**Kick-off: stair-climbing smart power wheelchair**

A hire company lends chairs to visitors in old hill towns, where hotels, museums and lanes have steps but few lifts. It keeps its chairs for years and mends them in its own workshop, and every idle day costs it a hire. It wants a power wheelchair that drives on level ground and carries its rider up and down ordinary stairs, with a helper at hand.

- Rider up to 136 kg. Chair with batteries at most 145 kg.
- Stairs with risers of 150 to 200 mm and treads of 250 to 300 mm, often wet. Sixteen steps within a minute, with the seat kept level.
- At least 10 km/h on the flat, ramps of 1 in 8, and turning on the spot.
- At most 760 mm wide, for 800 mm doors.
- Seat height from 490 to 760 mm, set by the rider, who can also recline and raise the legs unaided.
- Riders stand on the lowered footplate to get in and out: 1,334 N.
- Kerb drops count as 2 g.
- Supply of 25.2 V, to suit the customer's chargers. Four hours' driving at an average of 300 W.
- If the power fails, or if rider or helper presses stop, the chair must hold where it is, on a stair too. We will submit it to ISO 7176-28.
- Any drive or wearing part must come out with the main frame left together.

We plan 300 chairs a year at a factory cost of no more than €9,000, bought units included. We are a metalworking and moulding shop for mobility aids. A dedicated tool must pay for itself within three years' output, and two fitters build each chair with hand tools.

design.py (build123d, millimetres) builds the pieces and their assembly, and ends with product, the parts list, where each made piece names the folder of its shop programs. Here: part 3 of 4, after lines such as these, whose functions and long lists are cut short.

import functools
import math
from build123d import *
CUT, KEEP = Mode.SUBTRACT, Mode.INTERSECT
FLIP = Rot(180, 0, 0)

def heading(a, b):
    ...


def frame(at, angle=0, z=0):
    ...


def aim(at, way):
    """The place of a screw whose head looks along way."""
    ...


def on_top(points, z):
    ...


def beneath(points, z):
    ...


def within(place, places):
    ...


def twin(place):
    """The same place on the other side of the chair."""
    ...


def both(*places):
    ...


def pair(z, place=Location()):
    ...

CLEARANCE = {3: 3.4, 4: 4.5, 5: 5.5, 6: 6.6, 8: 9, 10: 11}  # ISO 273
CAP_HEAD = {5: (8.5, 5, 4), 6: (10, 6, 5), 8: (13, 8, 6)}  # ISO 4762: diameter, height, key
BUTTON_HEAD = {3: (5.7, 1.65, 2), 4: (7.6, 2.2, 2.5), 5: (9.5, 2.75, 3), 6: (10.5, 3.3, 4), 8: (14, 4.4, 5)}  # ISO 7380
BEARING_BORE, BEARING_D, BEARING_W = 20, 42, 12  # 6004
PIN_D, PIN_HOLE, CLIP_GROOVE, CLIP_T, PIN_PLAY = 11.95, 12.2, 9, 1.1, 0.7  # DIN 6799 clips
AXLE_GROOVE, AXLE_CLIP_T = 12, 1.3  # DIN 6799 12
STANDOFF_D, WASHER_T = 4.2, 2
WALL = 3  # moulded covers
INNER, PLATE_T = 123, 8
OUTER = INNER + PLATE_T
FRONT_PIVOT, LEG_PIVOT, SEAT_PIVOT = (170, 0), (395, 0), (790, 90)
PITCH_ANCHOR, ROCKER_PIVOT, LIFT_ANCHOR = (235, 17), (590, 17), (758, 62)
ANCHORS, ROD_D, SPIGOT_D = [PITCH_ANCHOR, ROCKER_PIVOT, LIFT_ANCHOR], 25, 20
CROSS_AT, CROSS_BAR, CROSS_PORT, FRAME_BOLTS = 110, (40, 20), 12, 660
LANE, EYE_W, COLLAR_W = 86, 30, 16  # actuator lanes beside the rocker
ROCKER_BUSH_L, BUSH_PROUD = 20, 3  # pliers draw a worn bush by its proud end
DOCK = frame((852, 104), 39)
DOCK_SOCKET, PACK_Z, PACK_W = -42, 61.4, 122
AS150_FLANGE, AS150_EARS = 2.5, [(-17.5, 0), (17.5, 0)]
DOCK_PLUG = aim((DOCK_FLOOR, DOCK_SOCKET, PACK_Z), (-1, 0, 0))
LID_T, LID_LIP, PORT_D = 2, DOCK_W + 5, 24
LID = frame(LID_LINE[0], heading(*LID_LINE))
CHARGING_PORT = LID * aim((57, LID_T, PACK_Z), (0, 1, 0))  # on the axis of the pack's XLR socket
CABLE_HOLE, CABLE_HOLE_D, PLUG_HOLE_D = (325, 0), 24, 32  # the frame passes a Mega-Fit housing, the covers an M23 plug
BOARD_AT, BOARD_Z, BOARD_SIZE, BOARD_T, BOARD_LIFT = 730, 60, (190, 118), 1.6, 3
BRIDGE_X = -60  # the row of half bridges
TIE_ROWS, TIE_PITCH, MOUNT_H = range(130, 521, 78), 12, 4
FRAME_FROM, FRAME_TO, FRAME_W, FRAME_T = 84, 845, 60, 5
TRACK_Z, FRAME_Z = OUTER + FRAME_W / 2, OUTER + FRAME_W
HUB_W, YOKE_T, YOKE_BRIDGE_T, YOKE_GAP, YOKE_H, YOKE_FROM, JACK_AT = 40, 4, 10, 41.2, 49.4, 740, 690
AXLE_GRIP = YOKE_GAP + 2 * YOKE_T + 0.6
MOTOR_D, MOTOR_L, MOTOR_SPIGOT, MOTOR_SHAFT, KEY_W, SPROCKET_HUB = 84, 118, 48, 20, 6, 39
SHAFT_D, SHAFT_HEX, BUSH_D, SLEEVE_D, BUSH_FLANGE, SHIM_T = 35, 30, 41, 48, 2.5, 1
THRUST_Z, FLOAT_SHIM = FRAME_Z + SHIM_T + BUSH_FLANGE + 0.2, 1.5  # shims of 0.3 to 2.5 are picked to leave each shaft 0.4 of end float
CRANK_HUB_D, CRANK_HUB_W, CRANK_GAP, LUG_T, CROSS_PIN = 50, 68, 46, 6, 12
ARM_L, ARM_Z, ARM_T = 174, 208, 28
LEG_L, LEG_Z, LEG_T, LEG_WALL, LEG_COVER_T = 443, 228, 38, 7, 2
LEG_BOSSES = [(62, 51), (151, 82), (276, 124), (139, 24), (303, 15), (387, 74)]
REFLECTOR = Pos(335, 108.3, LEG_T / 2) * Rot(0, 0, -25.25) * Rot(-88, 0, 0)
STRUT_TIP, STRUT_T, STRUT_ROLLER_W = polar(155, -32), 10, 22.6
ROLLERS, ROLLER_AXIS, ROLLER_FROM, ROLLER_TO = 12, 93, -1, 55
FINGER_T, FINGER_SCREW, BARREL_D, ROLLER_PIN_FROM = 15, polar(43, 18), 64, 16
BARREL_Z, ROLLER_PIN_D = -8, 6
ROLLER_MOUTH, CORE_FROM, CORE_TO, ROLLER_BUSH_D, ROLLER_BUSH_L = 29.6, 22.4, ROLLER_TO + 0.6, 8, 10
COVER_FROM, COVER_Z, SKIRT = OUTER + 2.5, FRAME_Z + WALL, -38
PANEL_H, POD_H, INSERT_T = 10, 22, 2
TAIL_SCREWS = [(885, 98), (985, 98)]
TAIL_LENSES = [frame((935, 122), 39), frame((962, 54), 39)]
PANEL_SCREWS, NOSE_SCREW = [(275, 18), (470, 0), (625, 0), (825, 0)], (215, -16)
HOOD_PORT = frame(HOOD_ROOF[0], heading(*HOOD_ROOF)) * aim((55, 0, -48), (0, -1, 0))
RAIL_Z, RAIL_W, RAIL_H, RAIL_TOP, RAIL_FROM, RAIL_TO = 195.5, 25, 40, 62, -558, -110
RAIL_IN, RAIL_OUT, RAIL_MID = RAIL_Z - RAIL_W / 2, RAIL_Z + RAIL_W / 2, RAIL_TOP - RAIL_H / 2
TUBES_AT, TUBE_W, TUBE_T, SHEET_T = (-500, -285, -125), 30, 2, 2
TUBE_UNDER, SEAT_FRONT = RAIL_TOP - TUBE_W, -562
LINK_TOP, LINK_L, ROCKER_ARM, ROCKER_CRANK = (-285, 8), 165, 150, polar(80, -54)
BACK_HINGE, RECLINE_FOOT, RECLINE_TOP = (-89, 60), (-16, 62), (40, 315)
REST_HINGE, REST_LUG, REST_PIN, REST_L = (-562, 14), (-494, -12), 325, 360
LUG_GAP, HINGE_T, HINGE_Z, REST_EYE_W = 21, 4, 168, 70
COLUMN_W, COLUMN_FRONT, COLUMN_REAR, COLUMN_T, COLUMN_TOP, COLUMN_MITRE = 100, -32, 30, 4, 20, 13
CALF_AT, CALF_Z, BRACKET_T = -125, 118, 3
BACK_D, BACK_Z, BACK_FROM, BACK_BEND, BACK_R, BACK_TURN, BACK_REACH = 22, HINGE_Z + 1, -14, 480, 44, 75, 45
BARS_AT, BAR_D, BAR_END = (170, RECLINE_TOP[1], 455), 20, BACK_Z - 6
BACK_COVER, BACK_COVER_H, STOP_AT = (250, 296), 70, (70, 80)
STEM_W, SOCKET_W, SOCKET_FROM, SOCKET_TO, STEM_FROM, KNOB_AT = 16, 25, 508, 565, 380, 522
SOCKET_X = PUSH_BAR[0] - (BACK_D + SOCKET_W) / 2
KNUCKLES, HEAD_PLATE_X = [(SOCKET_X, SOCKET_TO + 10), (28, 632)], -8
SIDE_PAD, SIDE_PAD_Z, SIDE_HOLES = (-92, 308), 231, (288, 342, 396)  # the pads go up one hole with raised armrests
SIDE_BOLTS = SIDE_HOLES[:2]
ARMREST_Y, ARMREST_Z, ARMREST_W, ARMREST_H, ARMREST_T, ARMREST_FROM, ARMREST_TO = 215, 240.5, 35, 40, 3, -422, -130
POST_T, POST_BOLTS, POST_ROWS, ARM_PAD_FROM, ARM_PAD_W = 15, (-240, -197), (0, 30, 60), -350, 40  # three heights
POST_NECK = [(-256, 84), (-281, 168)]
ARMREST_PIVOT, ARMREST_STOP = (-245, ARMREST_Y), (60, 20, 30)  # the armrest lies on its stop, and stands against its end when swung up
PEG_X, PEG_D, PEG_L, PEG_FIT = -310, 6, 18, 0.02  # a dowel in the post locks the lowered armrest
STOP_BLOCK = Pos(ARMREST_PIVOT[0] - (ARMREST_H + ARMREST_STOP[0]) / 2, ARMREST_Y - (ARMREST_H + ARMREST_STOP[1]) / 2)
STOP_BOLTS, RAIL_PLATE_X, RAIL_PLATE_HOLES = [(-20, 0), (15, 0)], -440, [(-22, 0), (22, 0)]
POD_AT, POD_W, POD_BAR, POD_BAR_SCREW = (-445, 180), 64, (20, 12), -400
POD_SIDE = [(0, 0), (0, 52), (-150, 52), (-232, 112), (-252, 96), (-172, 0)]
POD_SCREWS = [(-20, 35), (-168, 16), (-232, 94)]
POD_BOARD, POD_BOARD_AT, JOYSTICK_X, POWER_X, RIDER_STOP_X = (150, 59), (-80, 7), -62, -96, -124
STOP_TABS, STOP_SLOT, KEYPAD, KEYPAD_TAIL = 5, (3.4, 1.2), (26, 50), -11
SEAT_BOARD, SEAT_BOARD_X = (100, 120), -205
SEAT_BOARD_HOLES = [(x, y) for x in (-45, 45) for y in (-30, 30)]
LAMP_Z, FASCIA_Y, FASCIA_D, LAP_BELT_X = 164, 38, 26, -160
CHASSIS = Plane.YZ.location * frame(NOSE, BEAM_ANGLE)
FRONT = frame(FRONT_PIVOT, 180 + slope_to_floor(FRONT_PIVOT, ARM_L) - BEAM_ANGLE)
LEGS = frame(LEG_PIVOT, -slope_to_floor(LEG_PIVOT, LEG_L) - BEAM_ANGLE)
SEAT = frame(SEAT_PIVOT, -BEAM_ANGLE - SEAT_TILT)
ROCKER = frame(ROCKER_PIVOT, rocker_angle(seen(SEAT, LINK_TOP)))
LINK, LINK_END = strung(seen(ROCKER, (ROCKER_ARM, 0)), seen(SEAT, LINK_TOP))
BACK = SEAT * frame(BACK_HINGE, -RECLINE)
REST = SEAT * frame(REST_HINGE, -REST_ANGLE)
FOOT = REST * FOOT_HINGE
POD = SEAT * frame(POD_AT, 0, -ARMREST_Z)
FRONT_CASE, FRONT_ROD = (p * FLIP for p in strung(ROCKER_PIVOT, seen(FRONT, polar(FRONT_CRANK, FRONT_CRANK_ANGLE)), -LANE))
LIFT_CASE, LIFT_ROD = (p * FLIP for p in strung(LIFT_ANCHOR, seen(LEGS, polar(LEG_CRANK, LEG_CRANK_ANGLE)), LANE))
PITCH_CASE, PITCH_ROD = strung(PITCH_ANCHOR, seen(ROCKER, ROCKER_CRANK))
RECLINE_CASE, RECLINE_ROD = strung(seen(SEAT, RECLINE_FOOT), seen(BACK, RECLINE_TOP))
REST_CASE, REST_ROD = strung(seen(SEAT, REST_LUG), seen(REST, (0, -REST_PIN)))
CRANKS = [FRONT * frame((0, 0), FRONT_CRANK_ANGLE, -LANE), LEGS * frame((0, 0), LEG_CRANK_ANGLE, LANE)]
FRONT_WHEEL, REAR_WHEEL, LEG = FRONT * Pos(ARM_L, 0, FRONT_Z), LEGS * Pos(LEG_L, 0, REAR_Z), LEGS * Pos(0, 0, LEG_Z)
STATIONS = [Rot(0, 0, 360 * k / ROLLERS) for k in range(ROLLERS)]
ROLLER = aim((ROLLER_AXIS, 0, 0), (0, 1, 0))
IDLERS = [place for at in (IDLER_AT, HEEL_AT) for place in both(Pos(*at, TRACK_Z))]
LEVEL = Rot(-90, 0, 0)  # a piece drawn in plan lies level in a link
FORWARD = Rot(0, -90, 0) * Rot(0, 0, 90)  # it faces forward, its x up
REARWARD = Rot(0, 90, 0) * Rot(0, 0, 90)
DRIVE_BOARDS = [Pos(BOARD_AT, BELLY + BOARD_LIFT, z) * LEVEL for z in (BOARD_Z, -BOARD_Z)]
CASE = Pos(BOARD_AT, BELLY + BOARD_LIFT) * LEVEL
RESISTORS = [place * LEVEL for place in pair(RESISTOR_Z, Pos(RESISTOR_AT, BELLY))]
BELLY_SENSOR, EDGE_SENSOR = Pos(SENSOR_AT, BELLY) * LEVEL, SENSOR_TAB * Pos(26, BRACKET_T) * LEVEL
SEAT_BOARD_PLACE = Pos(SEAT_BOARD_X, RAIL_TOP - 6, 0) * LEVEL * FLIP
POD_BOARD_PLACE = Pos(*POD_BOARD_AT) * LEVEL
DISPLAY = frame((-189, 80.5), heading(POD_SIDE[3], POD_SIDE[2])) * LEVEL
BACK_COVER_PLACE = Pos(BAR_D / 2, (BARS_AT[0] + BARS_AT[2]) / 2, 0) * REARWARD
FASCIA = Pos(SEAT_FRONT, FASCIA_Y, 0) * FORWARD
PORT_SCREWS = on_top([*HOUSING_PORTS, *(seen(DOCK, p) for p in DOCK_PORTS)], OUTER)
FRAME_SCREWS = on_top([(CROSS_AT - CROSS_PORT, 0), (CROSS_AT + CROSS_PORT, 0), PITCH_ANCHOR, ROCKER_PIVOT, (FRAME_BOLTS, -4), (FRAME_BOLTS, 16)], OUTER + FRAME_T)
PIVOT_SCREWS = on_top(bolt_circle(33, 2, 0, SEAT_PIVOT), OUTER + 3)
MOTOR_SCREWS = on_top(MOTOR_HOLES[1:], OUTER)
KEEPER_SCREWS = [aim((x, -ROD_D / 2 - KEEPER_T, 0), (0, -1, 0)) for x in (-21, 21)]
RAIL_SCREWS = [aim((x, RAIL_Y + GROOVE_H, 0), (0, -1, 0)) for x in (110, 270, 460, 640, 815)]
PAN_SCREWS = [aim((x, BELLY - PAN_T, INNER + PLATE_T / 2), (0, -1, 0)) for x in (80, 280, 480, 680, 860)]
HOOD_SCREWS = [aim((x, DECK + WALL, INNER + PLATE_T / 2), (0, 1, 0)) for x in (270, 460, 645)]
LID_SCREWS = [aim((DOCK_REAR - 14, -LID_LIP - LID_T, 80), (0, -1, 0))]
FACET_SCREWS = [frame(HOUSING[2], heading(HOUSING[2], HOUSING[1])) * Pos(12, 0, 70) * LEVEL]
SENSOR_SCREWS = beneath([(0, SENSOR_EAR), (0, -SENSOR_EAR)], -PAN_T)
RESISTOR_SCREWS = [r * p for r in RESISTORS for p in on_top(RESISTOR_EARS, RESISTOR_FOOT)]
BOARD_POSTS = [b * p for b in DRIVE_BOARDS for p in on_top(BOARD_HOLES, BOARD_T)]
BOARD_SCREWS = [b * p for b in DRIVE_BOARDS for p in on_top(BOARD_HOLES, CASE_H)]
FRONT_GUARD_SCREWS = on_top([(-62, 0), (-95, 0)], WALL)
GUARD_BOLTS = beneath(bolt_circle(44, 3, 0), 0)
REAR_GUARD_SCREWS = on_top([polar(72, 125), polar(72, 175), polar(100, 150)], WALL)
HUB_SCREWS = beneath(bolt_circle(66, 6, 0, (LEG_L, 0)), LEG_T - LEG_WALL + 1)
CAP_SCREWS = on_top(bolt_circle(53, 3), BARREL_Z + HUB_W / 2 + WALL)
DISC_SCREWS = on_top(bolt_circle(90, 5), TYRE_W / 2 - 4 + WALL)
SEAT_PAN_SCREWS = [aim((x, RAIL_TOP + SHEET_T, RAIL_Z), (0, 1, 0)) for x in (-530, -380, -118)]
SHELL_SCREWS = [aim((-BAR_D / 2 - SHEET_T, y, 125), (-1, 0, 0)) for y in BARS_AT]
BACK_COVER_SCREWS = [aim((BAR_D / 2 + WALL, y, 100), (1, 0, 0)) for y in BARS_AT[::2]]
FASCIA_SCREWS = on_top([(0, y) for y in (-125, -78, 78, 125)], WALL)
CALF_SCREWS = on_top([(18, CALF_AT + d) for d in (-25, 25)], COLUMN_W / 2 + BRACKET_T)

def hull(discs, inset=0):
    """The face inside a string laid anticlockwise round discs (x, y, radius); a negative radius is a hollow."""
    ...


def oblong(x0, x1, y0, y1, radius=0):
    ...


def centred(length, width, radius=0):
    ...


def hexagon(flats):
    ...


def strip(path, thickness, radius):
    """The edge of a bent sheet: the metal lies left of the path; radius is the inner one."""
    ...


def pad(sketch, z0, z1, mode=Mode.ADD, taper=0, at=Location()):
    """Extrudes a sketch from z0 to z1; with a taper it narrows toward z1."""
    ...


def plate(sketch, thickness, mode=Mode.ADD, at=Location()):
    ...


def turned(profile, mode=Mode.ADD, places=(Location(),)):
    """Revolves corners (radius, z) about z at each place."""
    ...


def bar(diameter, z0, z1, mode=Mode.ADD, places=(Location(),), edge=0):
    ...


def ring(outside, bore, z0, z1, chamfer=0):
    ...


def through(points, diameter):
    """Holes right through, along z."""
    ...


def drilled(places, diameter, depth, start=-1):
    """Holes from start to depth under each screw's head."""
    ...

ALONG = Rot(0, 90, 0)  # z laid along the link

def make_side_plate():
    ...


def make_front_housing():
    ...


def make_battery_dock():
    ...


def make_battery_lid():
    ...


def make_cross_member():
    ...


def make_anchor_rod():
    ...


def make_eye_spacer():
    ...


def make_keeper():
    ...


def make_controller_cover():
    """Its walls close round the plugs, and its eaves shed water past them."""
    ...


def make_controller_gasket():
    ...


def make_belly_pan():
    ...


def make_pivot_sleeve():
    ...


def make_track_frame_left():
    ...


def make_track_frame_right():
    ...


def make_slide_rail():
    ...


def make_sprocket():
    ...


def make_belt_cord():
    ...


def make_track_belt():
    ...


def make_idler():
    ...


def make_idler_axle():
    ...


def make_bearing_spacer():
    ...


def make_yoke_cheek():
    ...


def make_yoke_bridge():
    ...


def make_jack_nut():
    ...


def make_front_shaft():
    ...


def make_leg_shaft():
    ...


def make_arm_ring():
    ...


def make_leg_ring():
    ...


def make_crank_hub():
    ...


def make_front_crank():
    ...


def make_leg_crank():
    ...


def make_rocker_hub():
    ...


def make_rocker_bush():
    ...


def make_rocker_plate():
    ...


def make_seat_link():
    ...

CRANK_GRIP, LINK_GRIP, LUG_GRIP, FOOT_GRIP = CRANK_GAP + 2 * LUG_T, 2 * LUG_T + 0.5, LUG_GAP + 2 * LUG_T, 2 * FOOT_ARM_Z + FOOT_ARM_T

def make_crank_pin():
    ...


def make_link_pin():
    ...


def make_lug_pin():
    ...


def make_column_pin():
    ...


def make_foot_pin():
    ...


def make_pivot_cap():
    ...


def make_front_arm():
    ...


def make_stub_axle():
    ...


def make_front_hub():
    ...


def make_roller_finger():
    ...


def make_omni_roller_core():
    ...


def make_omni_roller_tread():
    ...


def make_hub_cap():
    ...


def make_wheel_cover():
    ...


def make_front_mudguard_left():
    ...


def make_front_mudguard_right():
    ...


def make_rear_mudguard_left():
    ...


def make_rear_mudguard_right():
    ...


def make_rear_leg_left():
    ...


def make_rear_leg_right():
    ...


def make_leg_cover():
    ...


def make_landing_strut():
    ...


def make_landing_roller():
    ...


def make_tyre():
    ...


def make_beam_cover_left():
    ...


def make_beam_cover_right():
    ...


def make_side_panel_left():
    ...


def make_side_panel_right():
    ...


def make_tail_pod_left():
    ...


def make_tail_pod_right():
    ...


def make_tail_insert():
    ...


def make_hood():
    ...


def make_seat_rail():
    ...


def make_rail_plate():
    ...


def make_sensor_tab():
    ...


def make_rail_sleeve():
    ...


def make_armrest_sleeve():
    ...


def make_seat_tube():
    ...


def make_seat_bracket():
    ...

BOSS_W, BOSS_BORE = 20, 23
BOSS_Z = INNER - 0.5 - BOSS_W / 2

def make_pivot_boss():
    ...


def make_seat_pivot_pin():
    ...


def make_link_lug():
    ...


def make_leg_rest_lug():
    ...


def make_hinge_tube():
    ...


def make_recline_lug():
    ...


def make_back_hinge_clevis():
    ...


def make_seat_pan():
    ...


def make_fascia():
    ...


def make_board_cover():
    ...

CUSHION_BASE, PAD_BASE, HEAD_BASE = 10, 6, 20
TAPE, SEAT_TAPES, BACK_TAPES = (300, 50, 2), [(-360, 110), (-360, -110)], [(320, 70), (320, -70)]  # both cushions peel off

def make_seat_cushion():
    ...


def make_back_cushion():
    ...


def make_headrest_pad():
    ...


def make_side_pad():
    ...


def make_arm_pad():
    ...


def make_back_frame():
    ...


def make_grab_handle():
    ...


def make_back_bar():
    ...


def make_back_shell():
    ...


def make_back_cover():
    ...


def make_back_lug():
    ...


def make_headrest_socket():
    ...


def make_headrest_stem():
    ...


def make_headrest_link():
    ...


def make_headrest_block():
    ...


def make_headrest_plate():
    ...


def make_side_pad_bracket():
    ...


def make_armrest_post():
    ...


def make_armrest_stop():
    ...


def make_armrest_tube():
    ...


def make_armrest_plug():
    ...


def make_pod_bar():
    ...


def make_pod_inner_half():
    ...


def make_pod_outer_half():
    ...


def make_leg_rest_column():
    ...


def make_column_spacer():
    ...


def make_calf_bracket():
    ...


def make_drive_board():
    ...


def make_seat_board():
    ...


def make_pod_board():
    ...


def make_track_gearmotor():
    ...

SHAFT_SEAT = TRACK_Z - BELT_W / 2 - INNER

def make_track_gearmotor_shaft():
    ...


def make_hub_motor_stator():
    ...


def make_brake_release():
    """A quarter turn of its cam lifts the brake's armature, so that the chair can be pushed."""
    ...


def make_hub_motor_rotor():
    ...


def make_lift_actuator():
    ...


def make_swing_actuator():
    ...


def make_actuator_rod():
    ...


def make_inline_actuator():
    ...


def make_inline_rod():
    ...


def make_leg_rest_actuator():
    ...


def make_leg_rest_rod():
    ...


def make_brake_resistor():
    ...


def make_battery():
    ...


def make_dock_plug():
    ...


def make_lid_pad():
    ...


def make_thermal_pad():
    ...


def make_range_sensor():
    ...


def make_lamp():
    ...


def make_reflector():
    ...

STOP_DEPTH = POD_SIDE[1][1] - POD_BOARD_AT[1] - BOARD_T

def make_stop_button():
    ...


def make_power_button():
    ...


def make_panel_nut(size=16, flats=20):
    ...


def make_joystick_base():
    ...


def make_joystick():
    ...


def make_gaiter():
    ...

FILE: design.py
def make_keypad():
    """Mode, horn, slower and faster, round the power button."""
    with BuildPart() as p:
        pad(centred(*KEYPAD, 4), 0, 0.8)
        bar(9, 0, 1.6, places=on_top([(x, y) for x in (-5, 6.5) for y in (-18, 18)], 0))
        pad(Pos(KEYPAD_TAIL, 0) * centred(1.4, 14), -STOP_DEPTH, 0)
        through([(0, 0)], 14.4)
    return p.part


def make_tape():
    with BuildPart() as p:
        pad(centred(*TAPE[:2]), 0, TAPE[2])
    return p.part


def make_knuckle_lever():
    with BuildPart() as p:
        bar(14, 0, 20, edge=1)
        pad(hull([(0, 0, 6), (48, 0, 3.5)]), 14, 19)
        bar(6, 0, 14, CUT)
    return p.part


def make_display():
    with BuildPart() as p:
        pad(centred(66, 50), -8.1, -WALL)
        pad(centred(57.4, 43.4, 2), -WALL, -0.3)
    return p.part


def make_lap_belt():
    top = RAIL_TOP + SHEET_T + CUSHION_BASE + 54
    with BuildPart() as p:
        plate(strip([(-RAIL_OUT, 30), (-RAIL_OUT, top), (RAIL_OUT, top), (RAIL_OUT, 30)], 2, 35), 38, at=ALONG)
        plate(oblong(-32, 32, top, top + 12, 4), 48, at=ALONG)  # buckle
        through([(0, RAIL_MID)], CLEARANCE[8])
    return p.part


def make_clamp_lever():
    with BuildPart() as p:
        bar(8, -48, 0)
        turned([(0, 0), (16, 0), (16, 6), (29, 8, 3), (29, 46, 8), (0, 48)])
        pad(hull([(0, 0, 18), (92, 0, 13)]), 10, 26)
    return p.part


def make_thumb_screw():
    with BuildPart() as p:
        bar(6, -12, 0)
        turned([(0, 0), (6, 0), (6, 8), (14, 10, 1), (14, 20, 3), (0, 20)])
    return p.part


def make_grommet(hole, bore, grip):
    with BuildPart() as p:
        r = hole / 2
        turned([(bore / 2, -grip - 2), (r - 0.5, -grip - 2), (r + 0.7, -grip), (r, -grip), (r, 0), (r + 2, 0), (r + 2, 2, 1), (bore / 2, 2)])
    return p.part


def make_tube_cap(width, height, wall, rim):
    width, height = width - 2 * wall, height - 2 * wall
    with BuildPart() as p:
        pad(centred(width + 2 * rim, height + 2 * rim, 3), 0, 3, taper=15)
        pad(centred(width + 0.04, height + 0.04, 3), -5, 0)
        pad(centred(width - 4, height - 4, 1), -5, 0, CUT)
    return p.part


def make_tie_mount():
    with BuildPart() as p:
        pad(centred(12.5, 12.5, 1), 0, 1.2)
        pad(centred(9, 5), 0, MOUNT_H)
        pad(centred(5, 6), 1.2, MOUNT_H - 1, CUT)
    return p.part


def make_cover_standoff():
    with BuildPart() as p:
        pad(hexagon(8), 0, FRAME_W)
        bar(4, -7, 0)
        drilled([Pos(0, 0, FRAME_W)], 4, 10)
    return p.part


@functools.cache
def make_bush(bore, outside, length, flange=0):
    with BuildPart() as p:
        ring(outside, bore, -length / 2, length / 2)
        if flange:
            ring(flange, bore, length / 2 - BUSH_FLANGE, length / 2)
    return p.part


def make_race(bore, outside, width=BEARING_W):
    with BuildPart() as p:
        ring(outside, bore, 0, width)
    return p.part


def shank(size, length):
    turned([(0, -length), (0.4 * size, -length), (size / 2, 0.1 * size - length), (size / 2, 0), (0, 0)])

@functools.cache
def make_cap_screw(size, length):
    head, high, key = CAP_HEAD[size]
    with BuildPart() as p:
        shank(size, length)
        turned([(0, 0), (head / 2, 0), (head / 2, 0.9 * high), (0.45 * head, high), (0, high)])
        pad(hexagon(key), 0.45 * high, high, CUT)
    return p.part


@functools.cache
def make_button_screw(size, length):
    head, high, key = BUTTON_HEAD[size]
    with BuildPart() as p:
        shank(size, length)
        turned([(0, 0), (head / 2, 0), (head / 2, 0.15 * high), (0.45 * head, 0.4 * high), (0.2 * head, high), (0, high)])
        pad(hexagon(key), 0.3 * high, high, CUT)
    return p.part


@functools.cache
def make_countersunk_screw(size, length):
    with BuildPart() as p:
        shank(size, length)
        turned([(0, 0), (1.12 * size, 0), (size / 2, -0.62 * size), (0, -0.62 * size)])
        pad(hexagon(0.6 * size), -0.44 * size, 0, CUT)
    return p.part


@functools.cache
def make_tapping_screw(size, length):
    with BuildPart() as p:
        turned([(0, -length), (0.1 * size, -length), (size / 2, 0.8 * size - length), (size / 2, 0), (0.94 * size, 0), (0.94 * size, 0.48 * size),
                (0.64 * size, 0.83 * size), (0, 0.83 * size)])
        for turn in (0, 90):
            pad(centred(size, 0.2 * size), 0.38 * size, size, CUT, at=Rot(0, 0, turn))
    return p.part


def make_set_screw():
    with BuildPart() as p:
        shank(8, 8)
        pad(hexagon(4), -3, 0, CUT)
    return p.part


def make_collar():
    with BuildPart() as p:
        ring(40, ROD_D, -COLLAR_W / 2, COLLAR_W / 2, 0.5)
        bar(8, 0, 21, CUT, [LEVEL])
    return p.part


def make_jack_screw():
    with BuildPart() as p:
        shank(10, 60)
        pad(hexagon(16), 0, 6.4)
    return p.part


@functools.cache
def make_nut(size, flats, high):
    with BuildPart() as p:
        pad(hexagon(flats), 0, high)
        through([(0, 0)], size)
    return p.part


@functools.cache
def make_clip(groove, outside, thickness):
    with BuildPart() as p:
        ring(outside, groove, 0, thickness)
        pad(oblong(0, outside, -0.42 * groove, 0.42 * groove), 0, thickness, CUT)
    return p.part


def make_spring_pin():
    with BuildPart() as p:
        ring(CROSS_PIN + 0.04, CROSS_PIN - 5, 0, 50, 1)  # as driven in; free, it is 12.5 across
        pad(oblong(0, CROSS_PIN, -0.4, 0.4), 0, 50, CUT)
    return p.part


def make_dowel(diameter, length):
    r, c = diameter / 2, diameter / 10
    with BuildPart() as p:
        turned([(0, 0), (r - c, 0), (r, c), (r, length - c), (r - c, length), (0, length)])
    return p.part


# ---- Assembly
PLACES, COPIES, BODIES = {}, {}, {"chassis": []}
SIDES = ("left", "right")


def fit(name, piece, body, places):
    """Copies of a piece at places on the chassis; several bodies share them evenly."""
    bodies = [body] if isinstance(body, str) else body
    for k, place in enumerate(places):
        copy = f"{name}-{k + 1}"
        PLACES[copy] = place
        COPIES.setdefault(name, []).append(copy)
        BODIES.setdefault(bodies[k * len(bodies) // len(places)], []).append(copy)
    return [CHASSIS * place * piece for place in places]


def sided(body):
    return [f"{side} {body}" for side in SIDES]


def on_both(link, places):
    return both(*within(link, places))


if __name__ == "__main__":
    HERE, SWINGS = Location(), ["front arms", "lift legs"]
    ROLLER_BODIES = [f"rim roller {k + 1}" for k in range(2 * ROLLERS)]
    FRONT_WHEELS = both(FRONT_WHEEL)
    FINGERS = [wheel * station for wheel in FRONT_WHEELS for station in STATIONS]
    ROLLER_PLACES = [finger * ROLLER for finger in FINGERS]
    ROLLER_BUSHES = [Pos(0, 0, CORE_FROM - 0.2 + ROLLER_BUSH_L) * FLIP, Pos(0, 0, CORE_TO + 0.2 - ROLLER_BUSH_L)]  # they stand proud, and take the end thrust
    IDLER_BODIES, ARMRESTS, HUB_CARRIERS = sided("idler") + sided("heel idler"), sided("armrest"), ["chassis", "chassis", "front arms"]
    HUBS = [*IDLERS, *(wheel * Pos(0, 0, BARREL_Z) for wheel in FRONT_WHEELS)]
    RACES = [hub * turn * Pos(0, 0, HUB_W / 2 - BEARING_W) for hub in HUBS for turn in (HERE, FLIP)]
    FRONT_GUARD, REAR_GUARD = FRONT * Pos(ARM_L, 0), LEGS * Pos(LEG_L, 0)
    CHEEK, LINK_Z, LUG_Z = (CRANK_GAP + LUG_T) / 2, CRANK_GAP / 2 + 1.5 * LUG_T + 0.5, (LUG_GAP + LUG_T) / 2
    COLLARS = [(PITCH_ANCHOR, EYE_W / 2, 1), (PITCH_ANCHOR, -EYE_W / 2, -1), (ROCKER_PIVOT, CRANK_HUB_W / 2 + BUSH_PROUD, 1), (ROCKER_PIVOT, -CRANK_HUB_W / 2 - BUSH_PROUD, -1),
               (ROCKER_PIVOT, EYE_W / 2 - LANE, 1), (LIFT_ANCHOR, LANE - EYE_W / 2, -1)]
    STRUT_Z, HEAD_PLATE = LEG_Z + LEG_T, BACK * Pos(HEAD_PLATE_X, KNUCKLES[1][1]) * FORWARD
    PINS = {  # grip, and each pin's body and head
        "Crank pin": (CRANK_GRIP, [("front arms", FRONT_ROD * FLIP * Pos(0, 0, CRANK_GRIP / 2)), ("lift legs", LIFT_ROD * Pos(0, 0, CRANK_GRIP / 2)),
                                   ("rocker", PITCH_ROD * Pos(0, 0, CRANK_GRIP / 2))]),
        "Link pin": (LINK_GRIP, [(body, p) for body, end in (("rocker", LINK), ("seat", LINK_END)) for p in both(end * Pos(0, 0, CRANK_GAP / 2) * FLIP)]),
        "Lug pin": (LUG_GRIP, [*(("lift legs", p) for p in both(LEGS * Pos(*STRUT_TIP, STRUT_Z + STRUT_T))),
                               *(("seat", p) for p in both(SEAT * frame(BACK_HINGE, 180, HINGE_Z + LUG_GRIP / 2))),
                               ("seat", SEAT * frame(RECLINE_FOOT, 180, LUG_GRIP / 2)), ("backrest", BACK * frame(RECLINE_TOP, 180, LUG_GRIP / 2)),
                               ("seat", SEAT * frame(REST_LUG, 90, LUG_GRIP / 2))]),
        "Column pin": (COLUMN_W, [("leg rest", REST * Pos(0, y, COLUMN_W / 2)) for y in (0, -REST_PIN)]),
        "Foot pin": (FOOT_GRIP, [("footplate", FOOT * frame((0, 0), -90, FOOT_GRIP / 2))]),
    }
    CLIPS = [(body, p * Pos(0, 0, -grip - PIN_PLAY - CLIP_T - 0.02)) for grip, pins in PINS.values() for body, p in pins]
    AXLE_ENDS = [*zip(sided("sprocket"), both(Pos(0, 0, INNER + SHAFT_SEAT + SPROCKET_HUB))),
                 *(("front arms", p) for p in both(FRONT_GUARD * Pos(0, 0, ARM_Z) * FLIP) + both(FRONT_WHEEL * Pos(0, 0, BARREL_Z + HUB_W / 2)))]
    JACK, STOPS = Pos(YOKE_FROM - 6.4, 0, TRACK_Z) * ALONG, [POD * Pos(RIDER_STOP_X, POD_SIDE[1][1]) * LEVEL, BACK * BACK_COVER_PLACE * Pos(*STOP_AT, BACK_COVER_H)]
    TUBE_MOUNTS = [(1, LAMP_Z), (1, -LAMP_Z), (2, 100), (2, -100), (2, 125), (3, -96), (3, 102), (3, 86)]  # tube and z
    INSERT_Z, ARM_OUT, BACK_OUT = COVER_Z + POD_H - 3, ARMREST_Z + ARMREST_W / 2, BACK_Z + BACK_D / 2
    HOOKED, HOOKS = ["front actuator", "lift actuator", "pitch actuator"], [FRONT_CASE, LIFT_CASE, PITCH_CASE]
    SENSORS = [BELLY_SENSOR, *(rail * EDGE_SENSOR * Rot(0, 0, turn) for rail, turn in zip(pair(RAIL_Z, SEAT), (0, 180)))]

    assembly = Compound(children=[
        *fit("Side plate", make_side_plate(), "chassis", pair(INNER + PLATE_T / 2)),  # Side plate
        *fit("Front housing", make_front_housing(), "chassis", [HERE]),  # Front housing
        *fit("Facet screw", make_button_screw(3, 6), "chassis", both(*FACET_SCREWS)),  # Facet screw
        *fit("Battery dock", make_battery_dock(), "chassis", [DOCK]),  # Battery dock
        *fit("Housing screw", make_button_screw(6, 20), "chassis", both(*PORT_SCREWS)),  # Housing screw
        *fit("Dock plug", make_dock_plug(), "chassis", both(DOCK * DOCK_PLUG)),  # Dock plug
        *fit("Dock plug washer", make_race(3.2, 7, 0.5), "chassis", on_both(DOCK * DOCK_PLUG, on_top(AS150_EARS, AS150_FLANGE))),  # Dock plug washer
        *fit("Dock plug screw", make_button_screw(3, 6), "chassis", on_both(DOCK * DOCK_PLUG, on_top(AS150_EARS, AS150_FLANGE + 0.5))),  # Dock plug screw
        *fit("Battery pack", make_battery(), "chassis", pair(PACK_Z, DOCK)),  # Battery pack
        *fit("Battery lid", make_battery_lid(), "chassis", [DOCK]),  # Battery lid
        *fit("Lid pad", make_lid_pad(), "chassis", [DOCK * LID * Pos(95, 0)]),  # Lid pad
        *fit("Charging port cap", make_grommet(PORT_D, 0, LID_T), "chassis", both(DOCK * CHARGING_PORT)),  # Charging port cap
        *fit("Lid screw", make_button_screw(4, 8), "chassis", on_both(DOCK, LID_SCREWS)),  # Lid screw
        *fit("Cross member", make_cross_member(), "chassis", [Pos(CROSS_AT, 0)]),  # Cross member
        *fit("Anchor rod", make_anchor_rod(), "chassis", on_top(ANCHORS, 0)),  # Anchor rod
        *fit("Eye spacer", make_eye_spacer(), "chassis", [Pos(*LIFT_ANCHOR), twin(Pos(*ROCKER_PIVOT))]),  # Eye spacer
        *fit("Shaft collar", make_collar(), "chassis", [Pos(*at, z + way * (COLLAR_W / 2 + 0.3)) for at, z, way in COLLARS]),  # Shaft collar
        *fit("Collar screw", make_set_screw(), "chassis", [PLACES[collar] * Pos(0, ROD_D / 2 + 7.975) * LEVEL for collar in COPIES["Shaft collar"]]),  # Collar screw
        *fit("Belly pan", make_belly_pan(), "chassis", [HERE]),  # Belly pan
        *fit("Pan screw", make_countersunk_screw(4, 12), "chassis", both(*PAN_SCREWS)),  # Pan screw
        *fit("Drive board", make_drive_board(), "chassis", DRIVE_BOARDS),  # Drive board
        *fit("Thermal pad", make_thermal_pad(), "chassis", [b * Pos(BRIDGE_X, 0) for b in DRIVE_BOARDS]),  # Thermal pad
        *fit("Drive board standoff", make_race(3, STANDOFF_D, 6), "chassis", [s * Pos(0, 0, -BOARD_T - 6) for s in BOARD_POSTS]),  # Drive board standoff
        *fit("Controller gasket", make_controller_gasket(), "chassis", [CASE]),  # Controller gasket
        *fit("Controller cover", make_controller_cover(), "chassis", [CASE]),  # Controller cover
        *fit("Drive board screw", make_button_screw(3, 35), "chassis", BOARD_SCREWS),  # Drive board screw
        *fit("Brake resistor", make_brake_resistor(), "chassis", RESISTORS),  # Brake resistor
        *fit("Resistor screw", make_button_screw(4, 8), "chassis", RESISTOR_SCREWS),  # Resistor screw
        *fit("Range sensor", make_range_sensor(), ["chassis", "seat", "seat"], SENSORS),  # Range sensor
        *fit("Sensor screw", make_button_screw(3, 8), ["chassis", "seat", "seat"], [sensor * s for sensor in SENSORS for s in SENSOR_SCREWS]),  # Sensor screw
        *fit("Track frame left", make_track_frame_left(), "chassis", [Pos(0, 0, TRACK_Z)]),  # Track frame left
        *fit("Track frame right", make_track_frame_right(), "chassis", [Pos(0, 0, -TRACK_Z)]),  # Track frame right
        *fit("Frame screw", make_cap_screw(8, 30), "chassis", both(*FRAME_SCREWS[:2])),  # Frame screw
        *fit("Anchor screw", make_cap_screw(8, 20), "chassis", both(*FRAME_SCREWS[2:])),  # Anchor screw
        *fit("Slide rail", make_slide_rail(), "chassis", pair(TRACK_Z)),  # Slide rail
        *fit("Rail screw", make_countersunk_screw(4, 10), "chassis", on_both(Pos(0, 0, TRACK_Z), RAIL_SCREWS)),  # Rail screw
        *fit("Track gearmotor", make_track_gearmotor(), "chassis", both(Pos(0, 0, INNER))),  # Track gearmotor
        *fit("Track gearmotor shaft", make_track_gearmotor_shaft(), sided("sprocket"), both(Pos(0, 0, INNER))),  # Track gearmotor shaft
        *fit("Gearmotor screw", make_button_screw(6, 20), "chassis", both(*MOTOR_SCREWS)),  # Gearmotor screw
        *fit("Sprocket", make_sprocket(), sided("sprocket"), both(Pos(0, 0, TRACK_Z))),  # Sprocket
        *fit("Track belt", make_track_belt(), "chassis", pair(TRACK_Z)),  # Track belt
        *fit("Belt cord", make_belt_cord(), "chassis", pair(TRACK_Z)),  # Belt cord
        *fit("Idler", make_idler(), IDLER_BODIES, IDLERS),  # Idler
        *fit("Idler axle", make_idler_axle(), "chassis", IDLERS),  # Idler axle
        *fit("Axle clip", make_clip(AXLE_GROOVE, 23, AXLE_CLIP_T), "chassis", [idler * p for idler in IDLERS for p in both(Pos(0, 0, AXLE_GRIP / 2 + 0.05))]),  # Axle clip
        *fit("Idler shim", make_bush(BEARING_BORE + 0.1, 27, 0.5), "chassis", [p for idler in IDLERS for p in pair(HUB_W / 2 + 0.25, idler)]),  # Idler shim
        *fit("Yoke cheek", make_yoke_cheek(), "chassis", [cheek for track in pair(TRACK_Z) for cheek in pair((YOKE_GAP + YOKE_T) / 2, track)]),  # Yoke cheek
        *fit("Yoke bridge", make_yoke_bridge(), "chassis", [track * ALONG for track in pair(TRACK_Z, Pos(YOKE_FROM, 0))]),  # Yoke bridge
        *fit("Jack nut", make_jack_nut(), "chassis", pair(TRACK_Z, Pos(JACK_AT, 0))),  # Jack nut
        *fit("Jack screw", make_jack_screw(), "chassis", both(JACK)),  # Jack screw
        *fit("Jack lock nut", make_nut(10, 16, 8.4), "chassis", both(Pos(JACK_AT + 9.9, 0, TRACK_Z) * ALONG)),  # Jack lock nut
        *fit("Bearing inner ring", make_race(BEARING_BORE, 27), HUB_CARRIERS, RACES),  # Bearing inner ring
        *fit("Bearing outer ring", make_race(27.6, BEARING_D), IDLER_BODIES + sided("front wheel"), RACES),  # Bearing outer ring
        *fit("Bearing spacer", make_bearing_spacer(), HUB_CARRIERS, HUBS),  # Bearing spacer
        *fit("Axle washer", make_race(8.4, 24, WASHER_T), *zip(*AXLE_ENDS)),  # Axle washer
        *fit("Axle screw", make_cap_screw(8, 20), *zip(*((body, p * Pos(0, 0, WASHER_T)) for body, p in AXLE_ENDS))),  # Axle screw
        *fit("Pivot sleeve", make_pivot_sleeve(), "chassis", both(*on_top([FRONT_PIVOT, LEG_PIVOT], 0))),  # Pivot sleeve
        *fit("Bush shim", make_race(42, 52, SHIM_T), "chassis", both(*on_top([FRONT_PIVOT, LEG_PIVOT], FRAME_Z))),  # Bush shim
        *fit("Shaft bush", make_bush(SHAFT_D, BUSH_D, 30, 47), "chassis", both(*on_top([FRONT_PIVOT, LEG_PIVOT], FRAME_Z + SHIM_T + BUSH_FLANGE - 15))),  # Shaft bush
        *fit("Float shim", make_race(SHAFT_D + 0.1, 45, FLOAT_SHIM), SWINGS, [p for link in (FRONT, LEGS) for p in both(link * Pos(0, 0, THRUST_Z))]),  # Float shim
        *fit("Front shaft", make_front_shaft(), "front arms", [FRONT]),  # Front shaft
        *fit("Leg shaft", make_leg_shaft(), "lift legs", [LEGS]),  # Leg shaft
        *fit("Crank hub", make_crank_hub(), SWINGS, CRANKS),  # Crank hub
        *fit("Front crank", make_front_crank(), "front arms", pair(CHEEK, CRANKS[0])),  # Front crank
        *fit("Leg crank", make_leg_crank(), "lift legs", pair(CHEEK, CRANKS[1])),  # Leg crank
        *fit("Cross pin", make_spring_pin(), SWINGS, [p * Pos(25, 0) * Rot(0, -90, 0) for c in CRANKS for p in pair(CROSS_PIN, c)]),  # Cross pin
        *fit("Lift actuator", make_lift_actuator(), "lift actuator", [LIFT_CASE]),  # Lift actuator
        *fit("Lift actuator rod", make_actuator_rod(), "lift rod", [LIFT_ROD]),  # Lift actuator rod
        *fit("Swing actuator", make_swing_actuator(), "front actuator", [FRONT_CASE]),  # Swing actuator
        *fit("Swing actuator rod", make_actuator_rod(), "front rod", [FRONT_ROD]),  # Swing actuator rod
        *fit("Pitch actuator", make_swing_actuator(), "pitch actuator", [PITCH_CASE]),  # Pitch actuator
        *fit("Pitch actuator rod", make_actuator_rod(), "pitch rod", [PITCH_ROD]),  # Pitch actuator rod
        *fit("Keeper", make_keeper(), HOOKED, HOOKS),  # Keeper
        *fit("Keeper screw", make_cap_screw(8, 20), HOOKED, [hook * s for hook in HOOKS for s in KEEPER_SCREWS]),  # Keeper screw
        *fit("Rocker hub", make_rocker_hub(), "rocker", [ROCKER]),  # Rocker hub
        *fit("Rocker plate", make_rocker_plate(), "rocker", pair(CHEEK, ROCKER)),  # Rocker plate
        *fit("Rocker bush", make_rocker_bush(), "rocker", both(ROCKER * Pos(0, 0, CRANK_HUB_W / 2 + BUSH_PROUD - ROCKER_BUSH_L / 2))),  # Rocker bush
        *fit("Seat link", make_seat_link(), sided("seat link"), pair(LINK_Z, LINK)),  # Seat link
        *fit("Link bush", make_bush(12, 14, LUG_T), sided("seat link"), on_both(Pos(0, 0, LINK_Z), [LINK, LINK_END])),  # Link bush
        *fit("Crank pin", make_crank_pin(), *zip(*PINS["Crank pin"][1])),  # Crank pin
        *fit("Link pin", make_link_pin(), *zip(*PINS["Link pin"][1])),  # Link pin
        *fit("Lug pin", make_lug_pin(), *zip(*PINS["Lug pin"][1])),  # Lug pin
        *fit("Column pin", make_column_pin(), *zip(*PINS["Column pin"][1])),  # Column pin
        *fit("Foot pin", make_foot_pin(), *zip(*PINS["Foot pin"][1])),  # Foot pin
        *fit("Pin clip", make_clip(CLIP_GROOVE, 18.5, CLIP_T), *zip(*CLIPS)),  # Pin clip
        *fit("Arm ring", make_arm_ring(), "front arms", both(FRONT)),  # Arm ring
        *fit("Front arm", make_front_arm(), "front arms", both(FRONT * Pos(0, 0, ARM_Z))),  # Front arm
        *fit("Stub axle", make_stub_axle(), "front arms", FRONT_WHEELS),  # Stub axle
        *fit("Front mudguard left", make_front_mudguard_left(), "front arms", pair(ARM_Z + ARM_T, FRONT_GUARD)[:1]),  # Front mudguard left
        *fit("Front mudguard right", make_front_mudguard_right(), "front arms", pair(ARM_Z + ARM_T, FRONT_GUARD)[1:]),  # Front mudguard right
        *fit("Front mudguard screw", make_button_screw(5, 10), "front arms", on_both(FRONT_GUARD * Pos(0, 0, ARM_Z + ARM_T), FRONT_GUARD_SCREWS)),  # Front mudguard screw
        *fit("Front mudguard bolt", make_button_screw(4, 35), "front arms", on_both(FRONT_GUARD * Pos(0, 0, ARM_Z), GUARD_BOLTS)),  # Front mudguard bolt
        *fit("Front mudguard nut", make_nut(4, 7, 3.2), "front arms", [PLACES[bolt] * Pos(0, 0, -ARM_T - WALL) * FLIP for bolt in COPIES["Front mudguard bolt"]]),  # Front mudguard nut
        *fit("Front hub", make_front_hub(), sided("front wheel"), FRONT_WHEELS),  # Front hub
        *fit("Roller finger", make_roller_finger(), sided("front wheel"), FINGERS),  # Roller finger
        *fit("Finger screw", make_button_screw(6, 25), sided("front wheel"), [f * Pos(*FINGER_SCREW, FINGER_T / 2) for f in FINGERS]),  # Finger screw
        *fit("Roller pin", make_dowel(ROLLER_PIN_D, 45), sided("front wheel"), [r * Pos(0, 0, ROLLER_PIN_FROM) for r in ROLLER_PLACES]),  # Roller pin
        *fit("Omni roller core", make_omni_roller_core(), ROLLER_BODIES, ROLLER_PLACES),  # Omni roller core
        *fit("Roller bush", make_race(ROLLER_PIN_D + 0.06, ROLLER_BUSH_D, ROLLER_BUSH_L), ROLLER_BODIES, [r * p for r in ROLLER_PLACES for p in ROLLER_BUSHES]),  # Roller bush
        *fit("Omni roller tread", make_omni_roller_tread(), ROLLER_BODIES, ROLLER_PLACES),  # Omni roller tread
        *fit("Hub cap", make_hub_cap(), sided("front wheel"), FRONT_WHEELS),  # Hub cap
        *fit("Hub cap screw", make_button_screw(4, 10), sided("front wheel"), [w * s for w in FRONT_WHEELS for s in CAP_SCREWS]),  # Hub cap screw
        *fit("Leg ring", make_leg_ring(), "lift legs", both(LEGS)),  # Leg ring
        *fit("Rear leg left", make_rear_leg_left(), "lift legs", pair(LEG_Z, LEGS)[:1]),  # Rear leg left
        *fit("Rear leg right", make_rear_leg_right(), "lift legs", pair(LEG_Z, LEGS)[1:]),  # Rear leg right
        *fit("Leg cover", make_leg_cover(), "lift legs", pair(LEG_Z - LEG_COVER_T / 2, LEGS)),  # Leg cover
        *fit("Leg cover screw", make_button_screw(4, 10), "lift legs", on_both(LEG, beneath(LEG_BOSSES, -LEG_COVER_T))),  # Leg cover screw
        *fit("Rear reflector", make_reflector(), "lift legs", both(LEG * REFLECTOR)),  # Rear reflector
        *fit("Landing strut", make_landing_strut(), "lift legs", pair(STRUT_Z + STRUT_T / 2, LEGS)),  # Landing strut
        *fit("Landing roller", make_landing_roller(), sided("landing roller"), both(LEGS * Pos(*STRUT_TIP, STRUT_Z - 0.4))),  # Landing roller
        *fit("Pivot cap", make_pivot_cap(), SWINGS, both(FRONT * Pos(0, 0, ARM_Z + ARM_T)) + both(LEGS * Pos(0, 0, STRUT_Z + STRUT_T))),  # Pivot cap
        *fit("Pivot cap screw", make_countersunk_screw(10, 25), SWINGS, [PLACES[cap] * Pos(0, 0, 10) for cap in COPIES["Pivot cap"]]),  # Pivot cap screw
        *fit("Rear mudguard left", make_rear_mudguard_left(), "lift legs", pair(STRUT_Z, REAR_GUARD)[:1]),  # Rear mudguard left
        *fit("Rear mudguard right", make_rear_mudguard_right(), "lift legs", pair(STRUT_Z, REAR_GUARD)[1:]),  # Rear mudguard right
        *fit("Rear mudguard screw", make_button_screw(5, 10), "lift legs", on_both(REAR_GUARD * Pos(0, 0, STRUT_Z), REAR_GUARD_SCREWS)),  # Rear mudguard screw
        *fit("Hub motor stator", make_hub_motor_stator(), "lift legs", both(REAR_WHEEL)),  # Hub motor stator
        *fit("Hub motor rotor", make_hub_motor_rotor(), sided("rear wheel"), both(REAR_WHEEL)),  # Hub motor rotor
        *fit("Brake release", make_brake_release(), sided("brake release"), both(REAR_WHEEL)),  # Brake release
        *fit("Hub motor screw", make_cap_screw(6, 20), "lift legs", on_both(LEG, HUB_SCREWS)),  # Hub motor screw
        *fit("Tyre", make_tyre(), sided("rear wheel"), both(REAR_WHEEL)),  # Tyre
        *fit("Wheel cover", make_wheel_cover(), sided("rear wheel"), both(REAR_WHEEL)),  # Wheel cover
        *fit("Wheel cover screw", make_button_screw(4, 10), sided("rear wheel"), [w * s for w in both(REAR_WHEEL) for s in DISC_SCREWS]),  # Wheel cover screw
        *fit("Hood", make_hood(), "chassis", [HERE]),  # Hood
        *fit("Hood grommet", make_grommet(PORT_D, 6.5, WALL), "chassis", [HOOD_PORT]),  # Hood grommet
        *fit("Hood screw", make_button_screw(4, 12), "chassis", both(*HOOD_SCREWS)),  # Hood screw
        *fit("Beam cover left", make_beam_cover_left(), "chassis", [HERE]),  # Beam cover left
        *fit("Beam cover right", make_beam_cover_right(), "chassis", [HERE]),  # Beam cover right
        *fit("Cover screw", make_button_screw(4, 10), "chassis", both(Pos(*NOSE_SCREW, COVER_Z))),  # Cover screw
        *fit("Side panel left", make_side_panel_left(), "chassis", [HERE]),  # Side panel left
        *fit("Side panel right", make_side_panel_right(), "chassis", [HERE]),  # Side panel right
        *fit("Panel screw", make_button_screw(4, 10), "chassis", both(*on_top(PANEL_SCREWS, COVER_Z + WALL))),  # Panel screw
        *fit("Frame grommet", make_grommet(CABLE_HOLE_D, 18, FRAME_Z - INNER), "chassis", both(Pos(*CABLE_HOLE, FRAME_Z))),  # Frame grommet
        *fit("Grommet", make_grommet(PLUG_HOLE_D, 12.6, WALL), "chassis", both(Pos(*CABLE_HOLE, COVER_Z + PANEL_H))),  # Grommet
        *fit("Cover standoff", make_cover_standoff(), "chassis", both(*on_top(TAIL_SCREWS, OUTER))),  # Cover standoff
        *fit("Tail pod left", make_tail_pod_left(), "chassis", [HERE]),  # Tail pod left
        *fit("Tail pod right", make_tail_pod_right(), "chassis", [HERE]),  # Tail pod right
        *fit("Tail insert", make_tail_insert(), "chassis", pair(INSERT_Z + INSERT_T / 2)),  # Tail insert
        *fit("Tail screw", make_button_screw(4, 30), "chassis", both(*on_top(TAIL_SCREWS, INSERT_Z + INSERT_T))),  # Tail screw
        *fit("Side reflector", make_reflector(), "chassis", on_both(Pos(0, 0, INSERT_Z + INSERT_T), TAIL_LENSES)),  # Side reflector
        *fit("Seat rail", make_seat_rail(), "seat", pair(RAIL_Z, SEAT)),  # Seat rail
        *fit("Rail sleeve", make_rail_sleeve(), "seat", on_both(SEAT, on_top([(x, RAIL_MID) for x in (*POST_BOLTS, LAP_BELT_X)], RAIL_IN))),  # Rail sleeve
        *fit("Rail end cap", make_tube_cap(RAIL_W, RAIL_H, TUBE_T, 0.4), "seat", both(SEAT * Pos(RAIL_TO, RAIL_MID, RAIL_Z) * ALONG)),  # Rail end cap
        *fit("Rail plate", make_rail_plate(), "seat", both(SEAT * Pos(RAIL_PLATE_X, RAIL_MID, RAIL_OUT))),  # Rail plate
        *fit("Rail plate screw", make_tapping_screw(4.8, 13), "seat", on_both(PLACES["Rail plate-1"], on_top(RAIL_PLATE_HOLES, HINGE_T))),  # Rail plate screw
        *fit("Sensor tab", make_sensor_tab(), "seat", pair(RAIL_Z, SEAT)),  # Sensor tab
        *fit("Seat tube", make_seat_tube(), "seat", [SEAT * Pos(x, RAIL_TOP - TUBE_W / 2) for x in TUBES_AT]),  # Seat tube
        *fit("Seat bracket", make_seat_bracket(), "seat", pair(BOSS_Z, SEAT)),  # Seat bracket
        *fit("Pivot boss", make_pivot_boss(), "seat", both(SEAT * Pos(0, 0, BOSS_Z))),  # Pivot boss
        *fit("Seat bush", make_bush(20, BOSS_BORE, BOSS_W), "seat", both(SEAT * Pos(0, 0, BOSS_Z))),  # Seat bush

        *fit("Seat pivot pin", make_seat_pivot_pin(), "chassis", both(Pos(*SEAT_PIVOT))),  # Seat pivot pin
        *fit("Seat pivot screw", make_button_screw(5, 10), "chassis", both(*PIVOT_SCREWS)),  # Seat pivot screw
        *fit("Link lug", make_link_lug(), "seat", pair(CHEEK, SEAT * Pos(*LINK_TOP))),  # Link lug
        *fit("Leg rest lug", make_leg_rest_lug(), "seat", pair(LUG_Z, SEAT)),  # Leg rest lug
        *fit("Hinge tube", make_hinge_tube(), "seat", [REST]),  # Hinge tube
        *fit("Recline lug", make_recline_lug(), "seat", pair(LUG_Z, SEAT)),  # Recline lug
        *fit("Back hinge clevis", make_back_hinge_clevis(), "seat", pair(HINGE_Z, SEAT * Pos(*BACK_HINGE))),  # Back hinge clevis
        *fit("Tie mount", make_tie_mount(), "seat", [SEAT * Pos(TUBES_AT[n - 1], TUBE_UNDER, z) * LEVEL * FLIP for n, z in TUBE_MOUNTS]),  # Tie mount
        *fit("Seat pan", make_seat_pan(), "seat", [SEAT]),  # Seat pan
        *fit("Seat pan screw", make_tapping_screw(4.8, 13), "seat", on_both(SEAT, SEAT_PAN_SCREWS)),  # Seat pan screw
        *fit("Pan tie mount", make_tie_mount(), "seat", [SEAT * aim((SEAT_BOARD_X - 12, RAIL_TOP, -112), (0, -1, 0))]),  # Pan tie mount
        *fit("Seat board", make_seat_board(), "seat", [SEAT * SEAT_BOARD_PLACE]),  # Seat board
        *fit("Seat board standoff", make_race(3, STANDOFF_D, 8), "seat", within(SEAT * SEAT_BOARD_PLACE, on_top(SEAT_BOARD_HOLES, -8))),  # Seat board standoff
        *fit("Board cover", make_board_cover(), "seat", [SEAT * SEAT_BOARD_PLACE]),  # Board cover
        *fit("Seat board screw", make_button_screw(3, 30), "seat", within(SEAT * SEAT_BOARD_PLACE, on_top(SEAT_BOARD_HOLES, 24))),  # Seat board screw
        *fit("Fascia", make_fascia(), "seat", [SEAT * FASCIA]),  # Fascia
        *fit("Fascia screw", make_tapping_screw(3.5, 13), "seat", within(SEAT * FASCIA, FASCIA_SCREWS)),  # Fascia screw
        *fit("Front lamp", make_lamp(), "seat", on_both(SEAT * FASCIA, [Pos(0, -LAMP_Z, FASCIA_D)])),  # Front lamp
        *fit("Lamp nut", make_panel_nut(), "seat", [PLACES[lamp] for lamp in COPIES["Front lamp"]]),  # Lamp nut
        *fit("Seat cushion", make_seat_cushion(), "seat", [SEAT * Pos(0, RAIL_TOP + SHEET_T + CUSHION_BASE) * LEVEL]),  # Seat cushion
        *fit("Seat tape", make_tape(), "seat", within(PLACES["Seat cushion-1"], on_top(SEAT_TAPES, -CUSHION_BASE))),  # Seat tape
        *fit("Lap belt", make_lap_belt(), "seat", [SEAT * Pos(LAP_BELT_X, 0)]),  # Lap belt
        *fit("Lap belt screw", make_button_screw(8, 40), "seat", both(SEAT * Pos(LAP_BELT_X, RAIL_MID, RAIL_OUT + 2))),  # Lap belt screw
        *fit("Lap belt nut", make_nut(8, 13, 9.2), "seat", both(SEAT * Pos(LAP_BELT_X, RAIL_MID, RAIL_IN) * FLIP)),  # Lap belt nut
        *fit("Armrest post", make_armrest_post(), "seat", pair(RAIL_OUT + POST_T / 2, SEAT)),  # Armrest post
        *fit("Armrest peg", make_dowel(PEG_D, PEG_L), "seat", both(SEAT * Pos(PEG_X, ARMREST_Y, RAIL_OUT))),  # Armrest peg
        *fit("Post tie mount", make_tie_mount(), "seat", [PLACES["Armrest post-2"] * frame(POST_NECK[0], heading(*POST_NECK)) * Pos(16, 0) * LEVEL]),  # Post tie mount
        *fit("Post screw", make_cap_screw(8, 40), "seat", on_both(SEAT, beneath([(x, RAIL_MID) for x in POST_BOLTS], RAIL_IN))),  # Post screw
        *fit("Armrest stop", make_armrest_stop(), "seat", both(SEAT * STOP_BLOCK * Pos(0, 0, RAIL_OUT + POST_T))),  # Armrest stop
        *fit("Armrest tube", make_armrest_tube(), ARMRESTS, both(SEAT * Pos(0, ARMREST_Y, ARMREST_Z))),  # Armrest tube
        *fit("Armrest sleeve", make_armrest_sleeve(), ARMRESTS, both(SEAT * Pos(*ARMREST_PIVOT, ARM_OUT - ARMREST_W))),  # Armrest sleeve
        *fit("Armrest end cap", make_tube_cap(ARMREST_W, ARMREST_H, ARMREST_T, ARMREST_T), ARMRESTS, both(SEAT * Pos(ARMREST_TO, ARMREST_Y, ARMREST_Z) * ALONG)),  # Armrest end cap
        *fit("Armrest screw", make_button_screw(8, 45), "seat", on_both(PLACES["Armrest stop-1"], on_top(STOP_BOLTS, ARMREST_STOP[2]))),  # Armrest screw
        *fit("Clamp lever", make_clamp_lever(), sided("clamp lever"), both(SEAT * frame(ARMREST_PIVOT, -80, ARM_OUT))),  # Clamp lever
        *fit("Armrest plug", make_armrest_plug(), ARMRESTS, pair(ARMREST_Z, SEAT * Pos(0, ARMREST_Y))),  # Armrest plug
        *fit("Plug screw", make_button_screw(6, 45), ARMRESTS, both(SEAT * Pos(POD_BAR_SCREW, ARMREST_Y, ARM_OUT))),  # Plug screw
        *fit("Plug nut", make_nut(6, 10, 7), ARMRESTS, both(SEAT * Pos(POD_BAR_SCREW, ARMREST_Y, ARM_OUT - ARMREST_W) * FLIP)),  # Plug nut
        *fit("Arm pad", make_arm_pad(), ARMRESTS, [p * LEVEL for p in pair(RAIL_OUT + POST_T + 1 + ARM_PAD_W / 2, SEAT * Pos(0, ARMREST_Y + ARMREST_H / 2 + 3))]),  # Arm pad
        *fit("Pod bar", make_pod_bar(), "right armrest", [SEAT * Pos(0, ARMREST_Y, -ARMREST_Z)]),  # Pod bar
        *fit("Pod inner half", make_pod_inner_half(), "right armrest", [POD]),  # Pod inner half
        *fit("Pod outer half", make_pod_outer_half(), "right armrest", [POD]),  # Pod outer half
        *fit("Pod screw", make_tapping_screw(3.5, 25), "right armrest", within(POD, on_top(POD_SCREWS, 9))),  # Pod screw
        *fit("Pod board", make_pod_board(), "right armrest", [POD * POD_BOARD_PLACE]),  # Pod board
        *fit("Display", make_display(), "right armrest", [POD * DISPLAY]),  # Display
        *fit("Joystick base", make_joystick_base(), "right armrest", [POD * Pos(JOYSTICK_X, POD_SIDE[1][1]) * LEVEL]),  # Joystick base
        *fit("Joystick", make_joystick(), "joystick", [PLACES["Joystick base-1"]]),  # Joystick
        *fit("Joystick gaiter", make_gaiter(), "right armrest", [PLACES["Joystick base-1"]]),  # Joystick gaiter
        *fit("Power button", make_power_button(), "right armrest", [POD * Pos(POWER_X, POD_SIDE[1][1]) * LEVEL]),  # Power button
        *fit("Power button nut", make_panel_nut(12, 14), "right armrest", [PLACES["Power button-1"]]),  # Power button nut
        *fit("Keypad", make_keypad(), "right armrest", [PLACES["Power button-1"]]),  # Keypad
        *fit("Emergency stop button", make_stop_button(), ["right armrest", "backrest"], STOPS),  # Emergency stop button
        *fit("Stop button nut", make_panel_nut(), ["right armrest", "backrest"], STOPS),  # Stop button nut
        *fit("Inline actuator", make_inline_actuator(), "recline actuator", [RECLINE_CASE]),  # Inline actuator
        *fit("Inline actuator rod", make_inline_rod(), "recline rod", [RECLINE_ROD]),  # Inline actuator rod
        *fit("Leg rest actuator", make_leg_rest_actuator(), "leg rest actuator", [REST_CASE]),  # Leg rest actuator
        *fit("Leg rest actuator rod", make_leg_rest_rod(), "leg rest rod", [REST_ROD]),  # Leg rest actuator rod
        *fit("Back frame", make_back_frame(), "backrest", [BACK]),  # Back frame
        *fit("Back bar", make_back_bar(), "backrest", [BACK * Pos(0, y) for y in BARS_AT]),  # Back bar
        *fit("Grab handle", make_grab_handle(), "backrest", pair(BACK_Z, BACK)),  # Grab handle
        *fit("Back lug", make_back_lug(), "backrest", pair(LUG_Z, BACK * Pos(*RECLINE_TOP))),  # Back lug
        *fit("Back tie mount", make_tie_mount(), "backrest", [BACK * Pos(BAR_D / 2, y, z) * REARWARD for y, z in zip(BARS_AT, (31, 66))]),  # Back tie mount
        *fit("Back shell", make_back_shell(), "backrest", [BACK * Pos(-BAR_D / 2, 0) * FORWARD]),  # Back shell
        *fit("Back shell screw", make_tapping_screw(4.8, 13), "backrest", on_both(BACK, SHELL_SCREWS)),  # Back shell screw
        *fit("Back cushion", make_back_cushion(), "backrest", [PLACES["Back shell-1"] * Pos(0, 0, SHEET_T + CUSHION_BASE)]),  # Back cushion
        *fit("Back tape", make_tape(), "backrest", within(PLACES["Back cushion-1"], on_top(BACK_TAPES, -CUSHION_BASE))),  # Back tape
        *fit("Back cover", make_back_cover(), "backrest", [BACK * BACK_COVER_PLACE]),  # Back cover
        *fit("Back cover screw", make_tapping_screw(4.8, 13), "backrest", on_both(BACK, BACK_COVER_SCREWS)),  # Back cover screw
        *fit("Side pad bracket", make_side_pad_bracket(), "backrest", both(BACK * Pos(0, sum(SIDE_BOLTS) / 2))),  # Side pad bracket
        *fit("Side pad screw", make_button_screw(6, 35), "backrest", on_both(BACK, on_top([(0, y) for y in SIDE_BOLTS], BACK_OUT + HINGE_T))),  # Side pad screw
        *fit("Side pad nut", make_nut(6, 10, 7), "backrest", on_both(BACK, beneath([(0, y) for y in SIDE_BOLTS], BACK_OUT - BACK_D))),  # Side pad nut
        *fit("Side pad", make_side_pad(), "backrest", both(BACK * frame(SIDE_PAD, 90, SIDE_PAD_Z - PAD_BASE) * FLIP)),  # Side pad
        *fit("Headrest socket", make_headrest_socket(), "backrest", [BACK * Pos(SOCKET_X, 0, 0.5)]),  # Headrest socket
        *fit("Socket nut", make_nut(6, 10, 5.2), "backrest", [PLACES["Headrest socket-1"] * Pos(0, KNOB_AT, SOCKET_W / 2)]),  # Socket nut
        *fit("Headrest thumb screw", make_thumb_screw(), "backrest", [BACK * Pos(SOCKET_X, KNOB_AT, STEM_W / 2 + 12)]),  # Headrest thumb screw
        *fit("Headrest stem", make_headrest_stem(), "headrest", [BACK * Pos(SOCKET_X, 0)]),  # Headrest stem
        *fit("Headrest link", make_headrest_link(), "headrest", pair((STEM_W + HINGE_T) / 2, BACK)),  # Headrest link
        *fit("Knuckle screw", make_button_screw(6, 35), "headrest", within(BACK, on_top(KNUCKLES, STEM_W / 2 + HINGE_T))),  # Knuckle screw
        *fit("Knuckle nut", make_nut(6, 10, 7), "headrest", within(BACK, beneath(KNUCKLES[:1], -STEM_W / 2 - HINGE_T))),  # Knuckle nut
        *fit("Knuckle lever", make_knuckle_lever(), "headrest", [BACK * frame(KNUCKLES[1], -40, -STEM_W / 2 - HINGE_T) * FLIP]),  # Knuckle lever
        *fit("Headrest block", make_headrest_block(), "headrest", [BACK]),  # Headrest block
        *fit("Headrest plate", make_headrest_plate(), "headrest", [HEAD_PLATE]),  # Headrest plate
        *fit("Headrest pad", make_headrest_pad(), "headrest", [HEAD_PLATE * Pos(0, 0, BRACKET_T + HEAD_BASE)]),  # Headrest pad
        *fit("Leg rest column", make_leg_rest_column(), "leg rest", [REST]),  # Leg rest column
        *fit("Column spacer", make_column_spacer(), "leg rest", both(REST * Pos(0, -REST_PIN))),  # Column spacer
        *fit("Calf bracket", make_calf_bracket(), "leg rest", both(REST * Pos(0, CALF_AT))),  # Calf bracket
        *fit("Calf screw", make_button_screw(5, 16), "leg rest", on_both(REST, CALF_SCREWS)),  # Calf screw
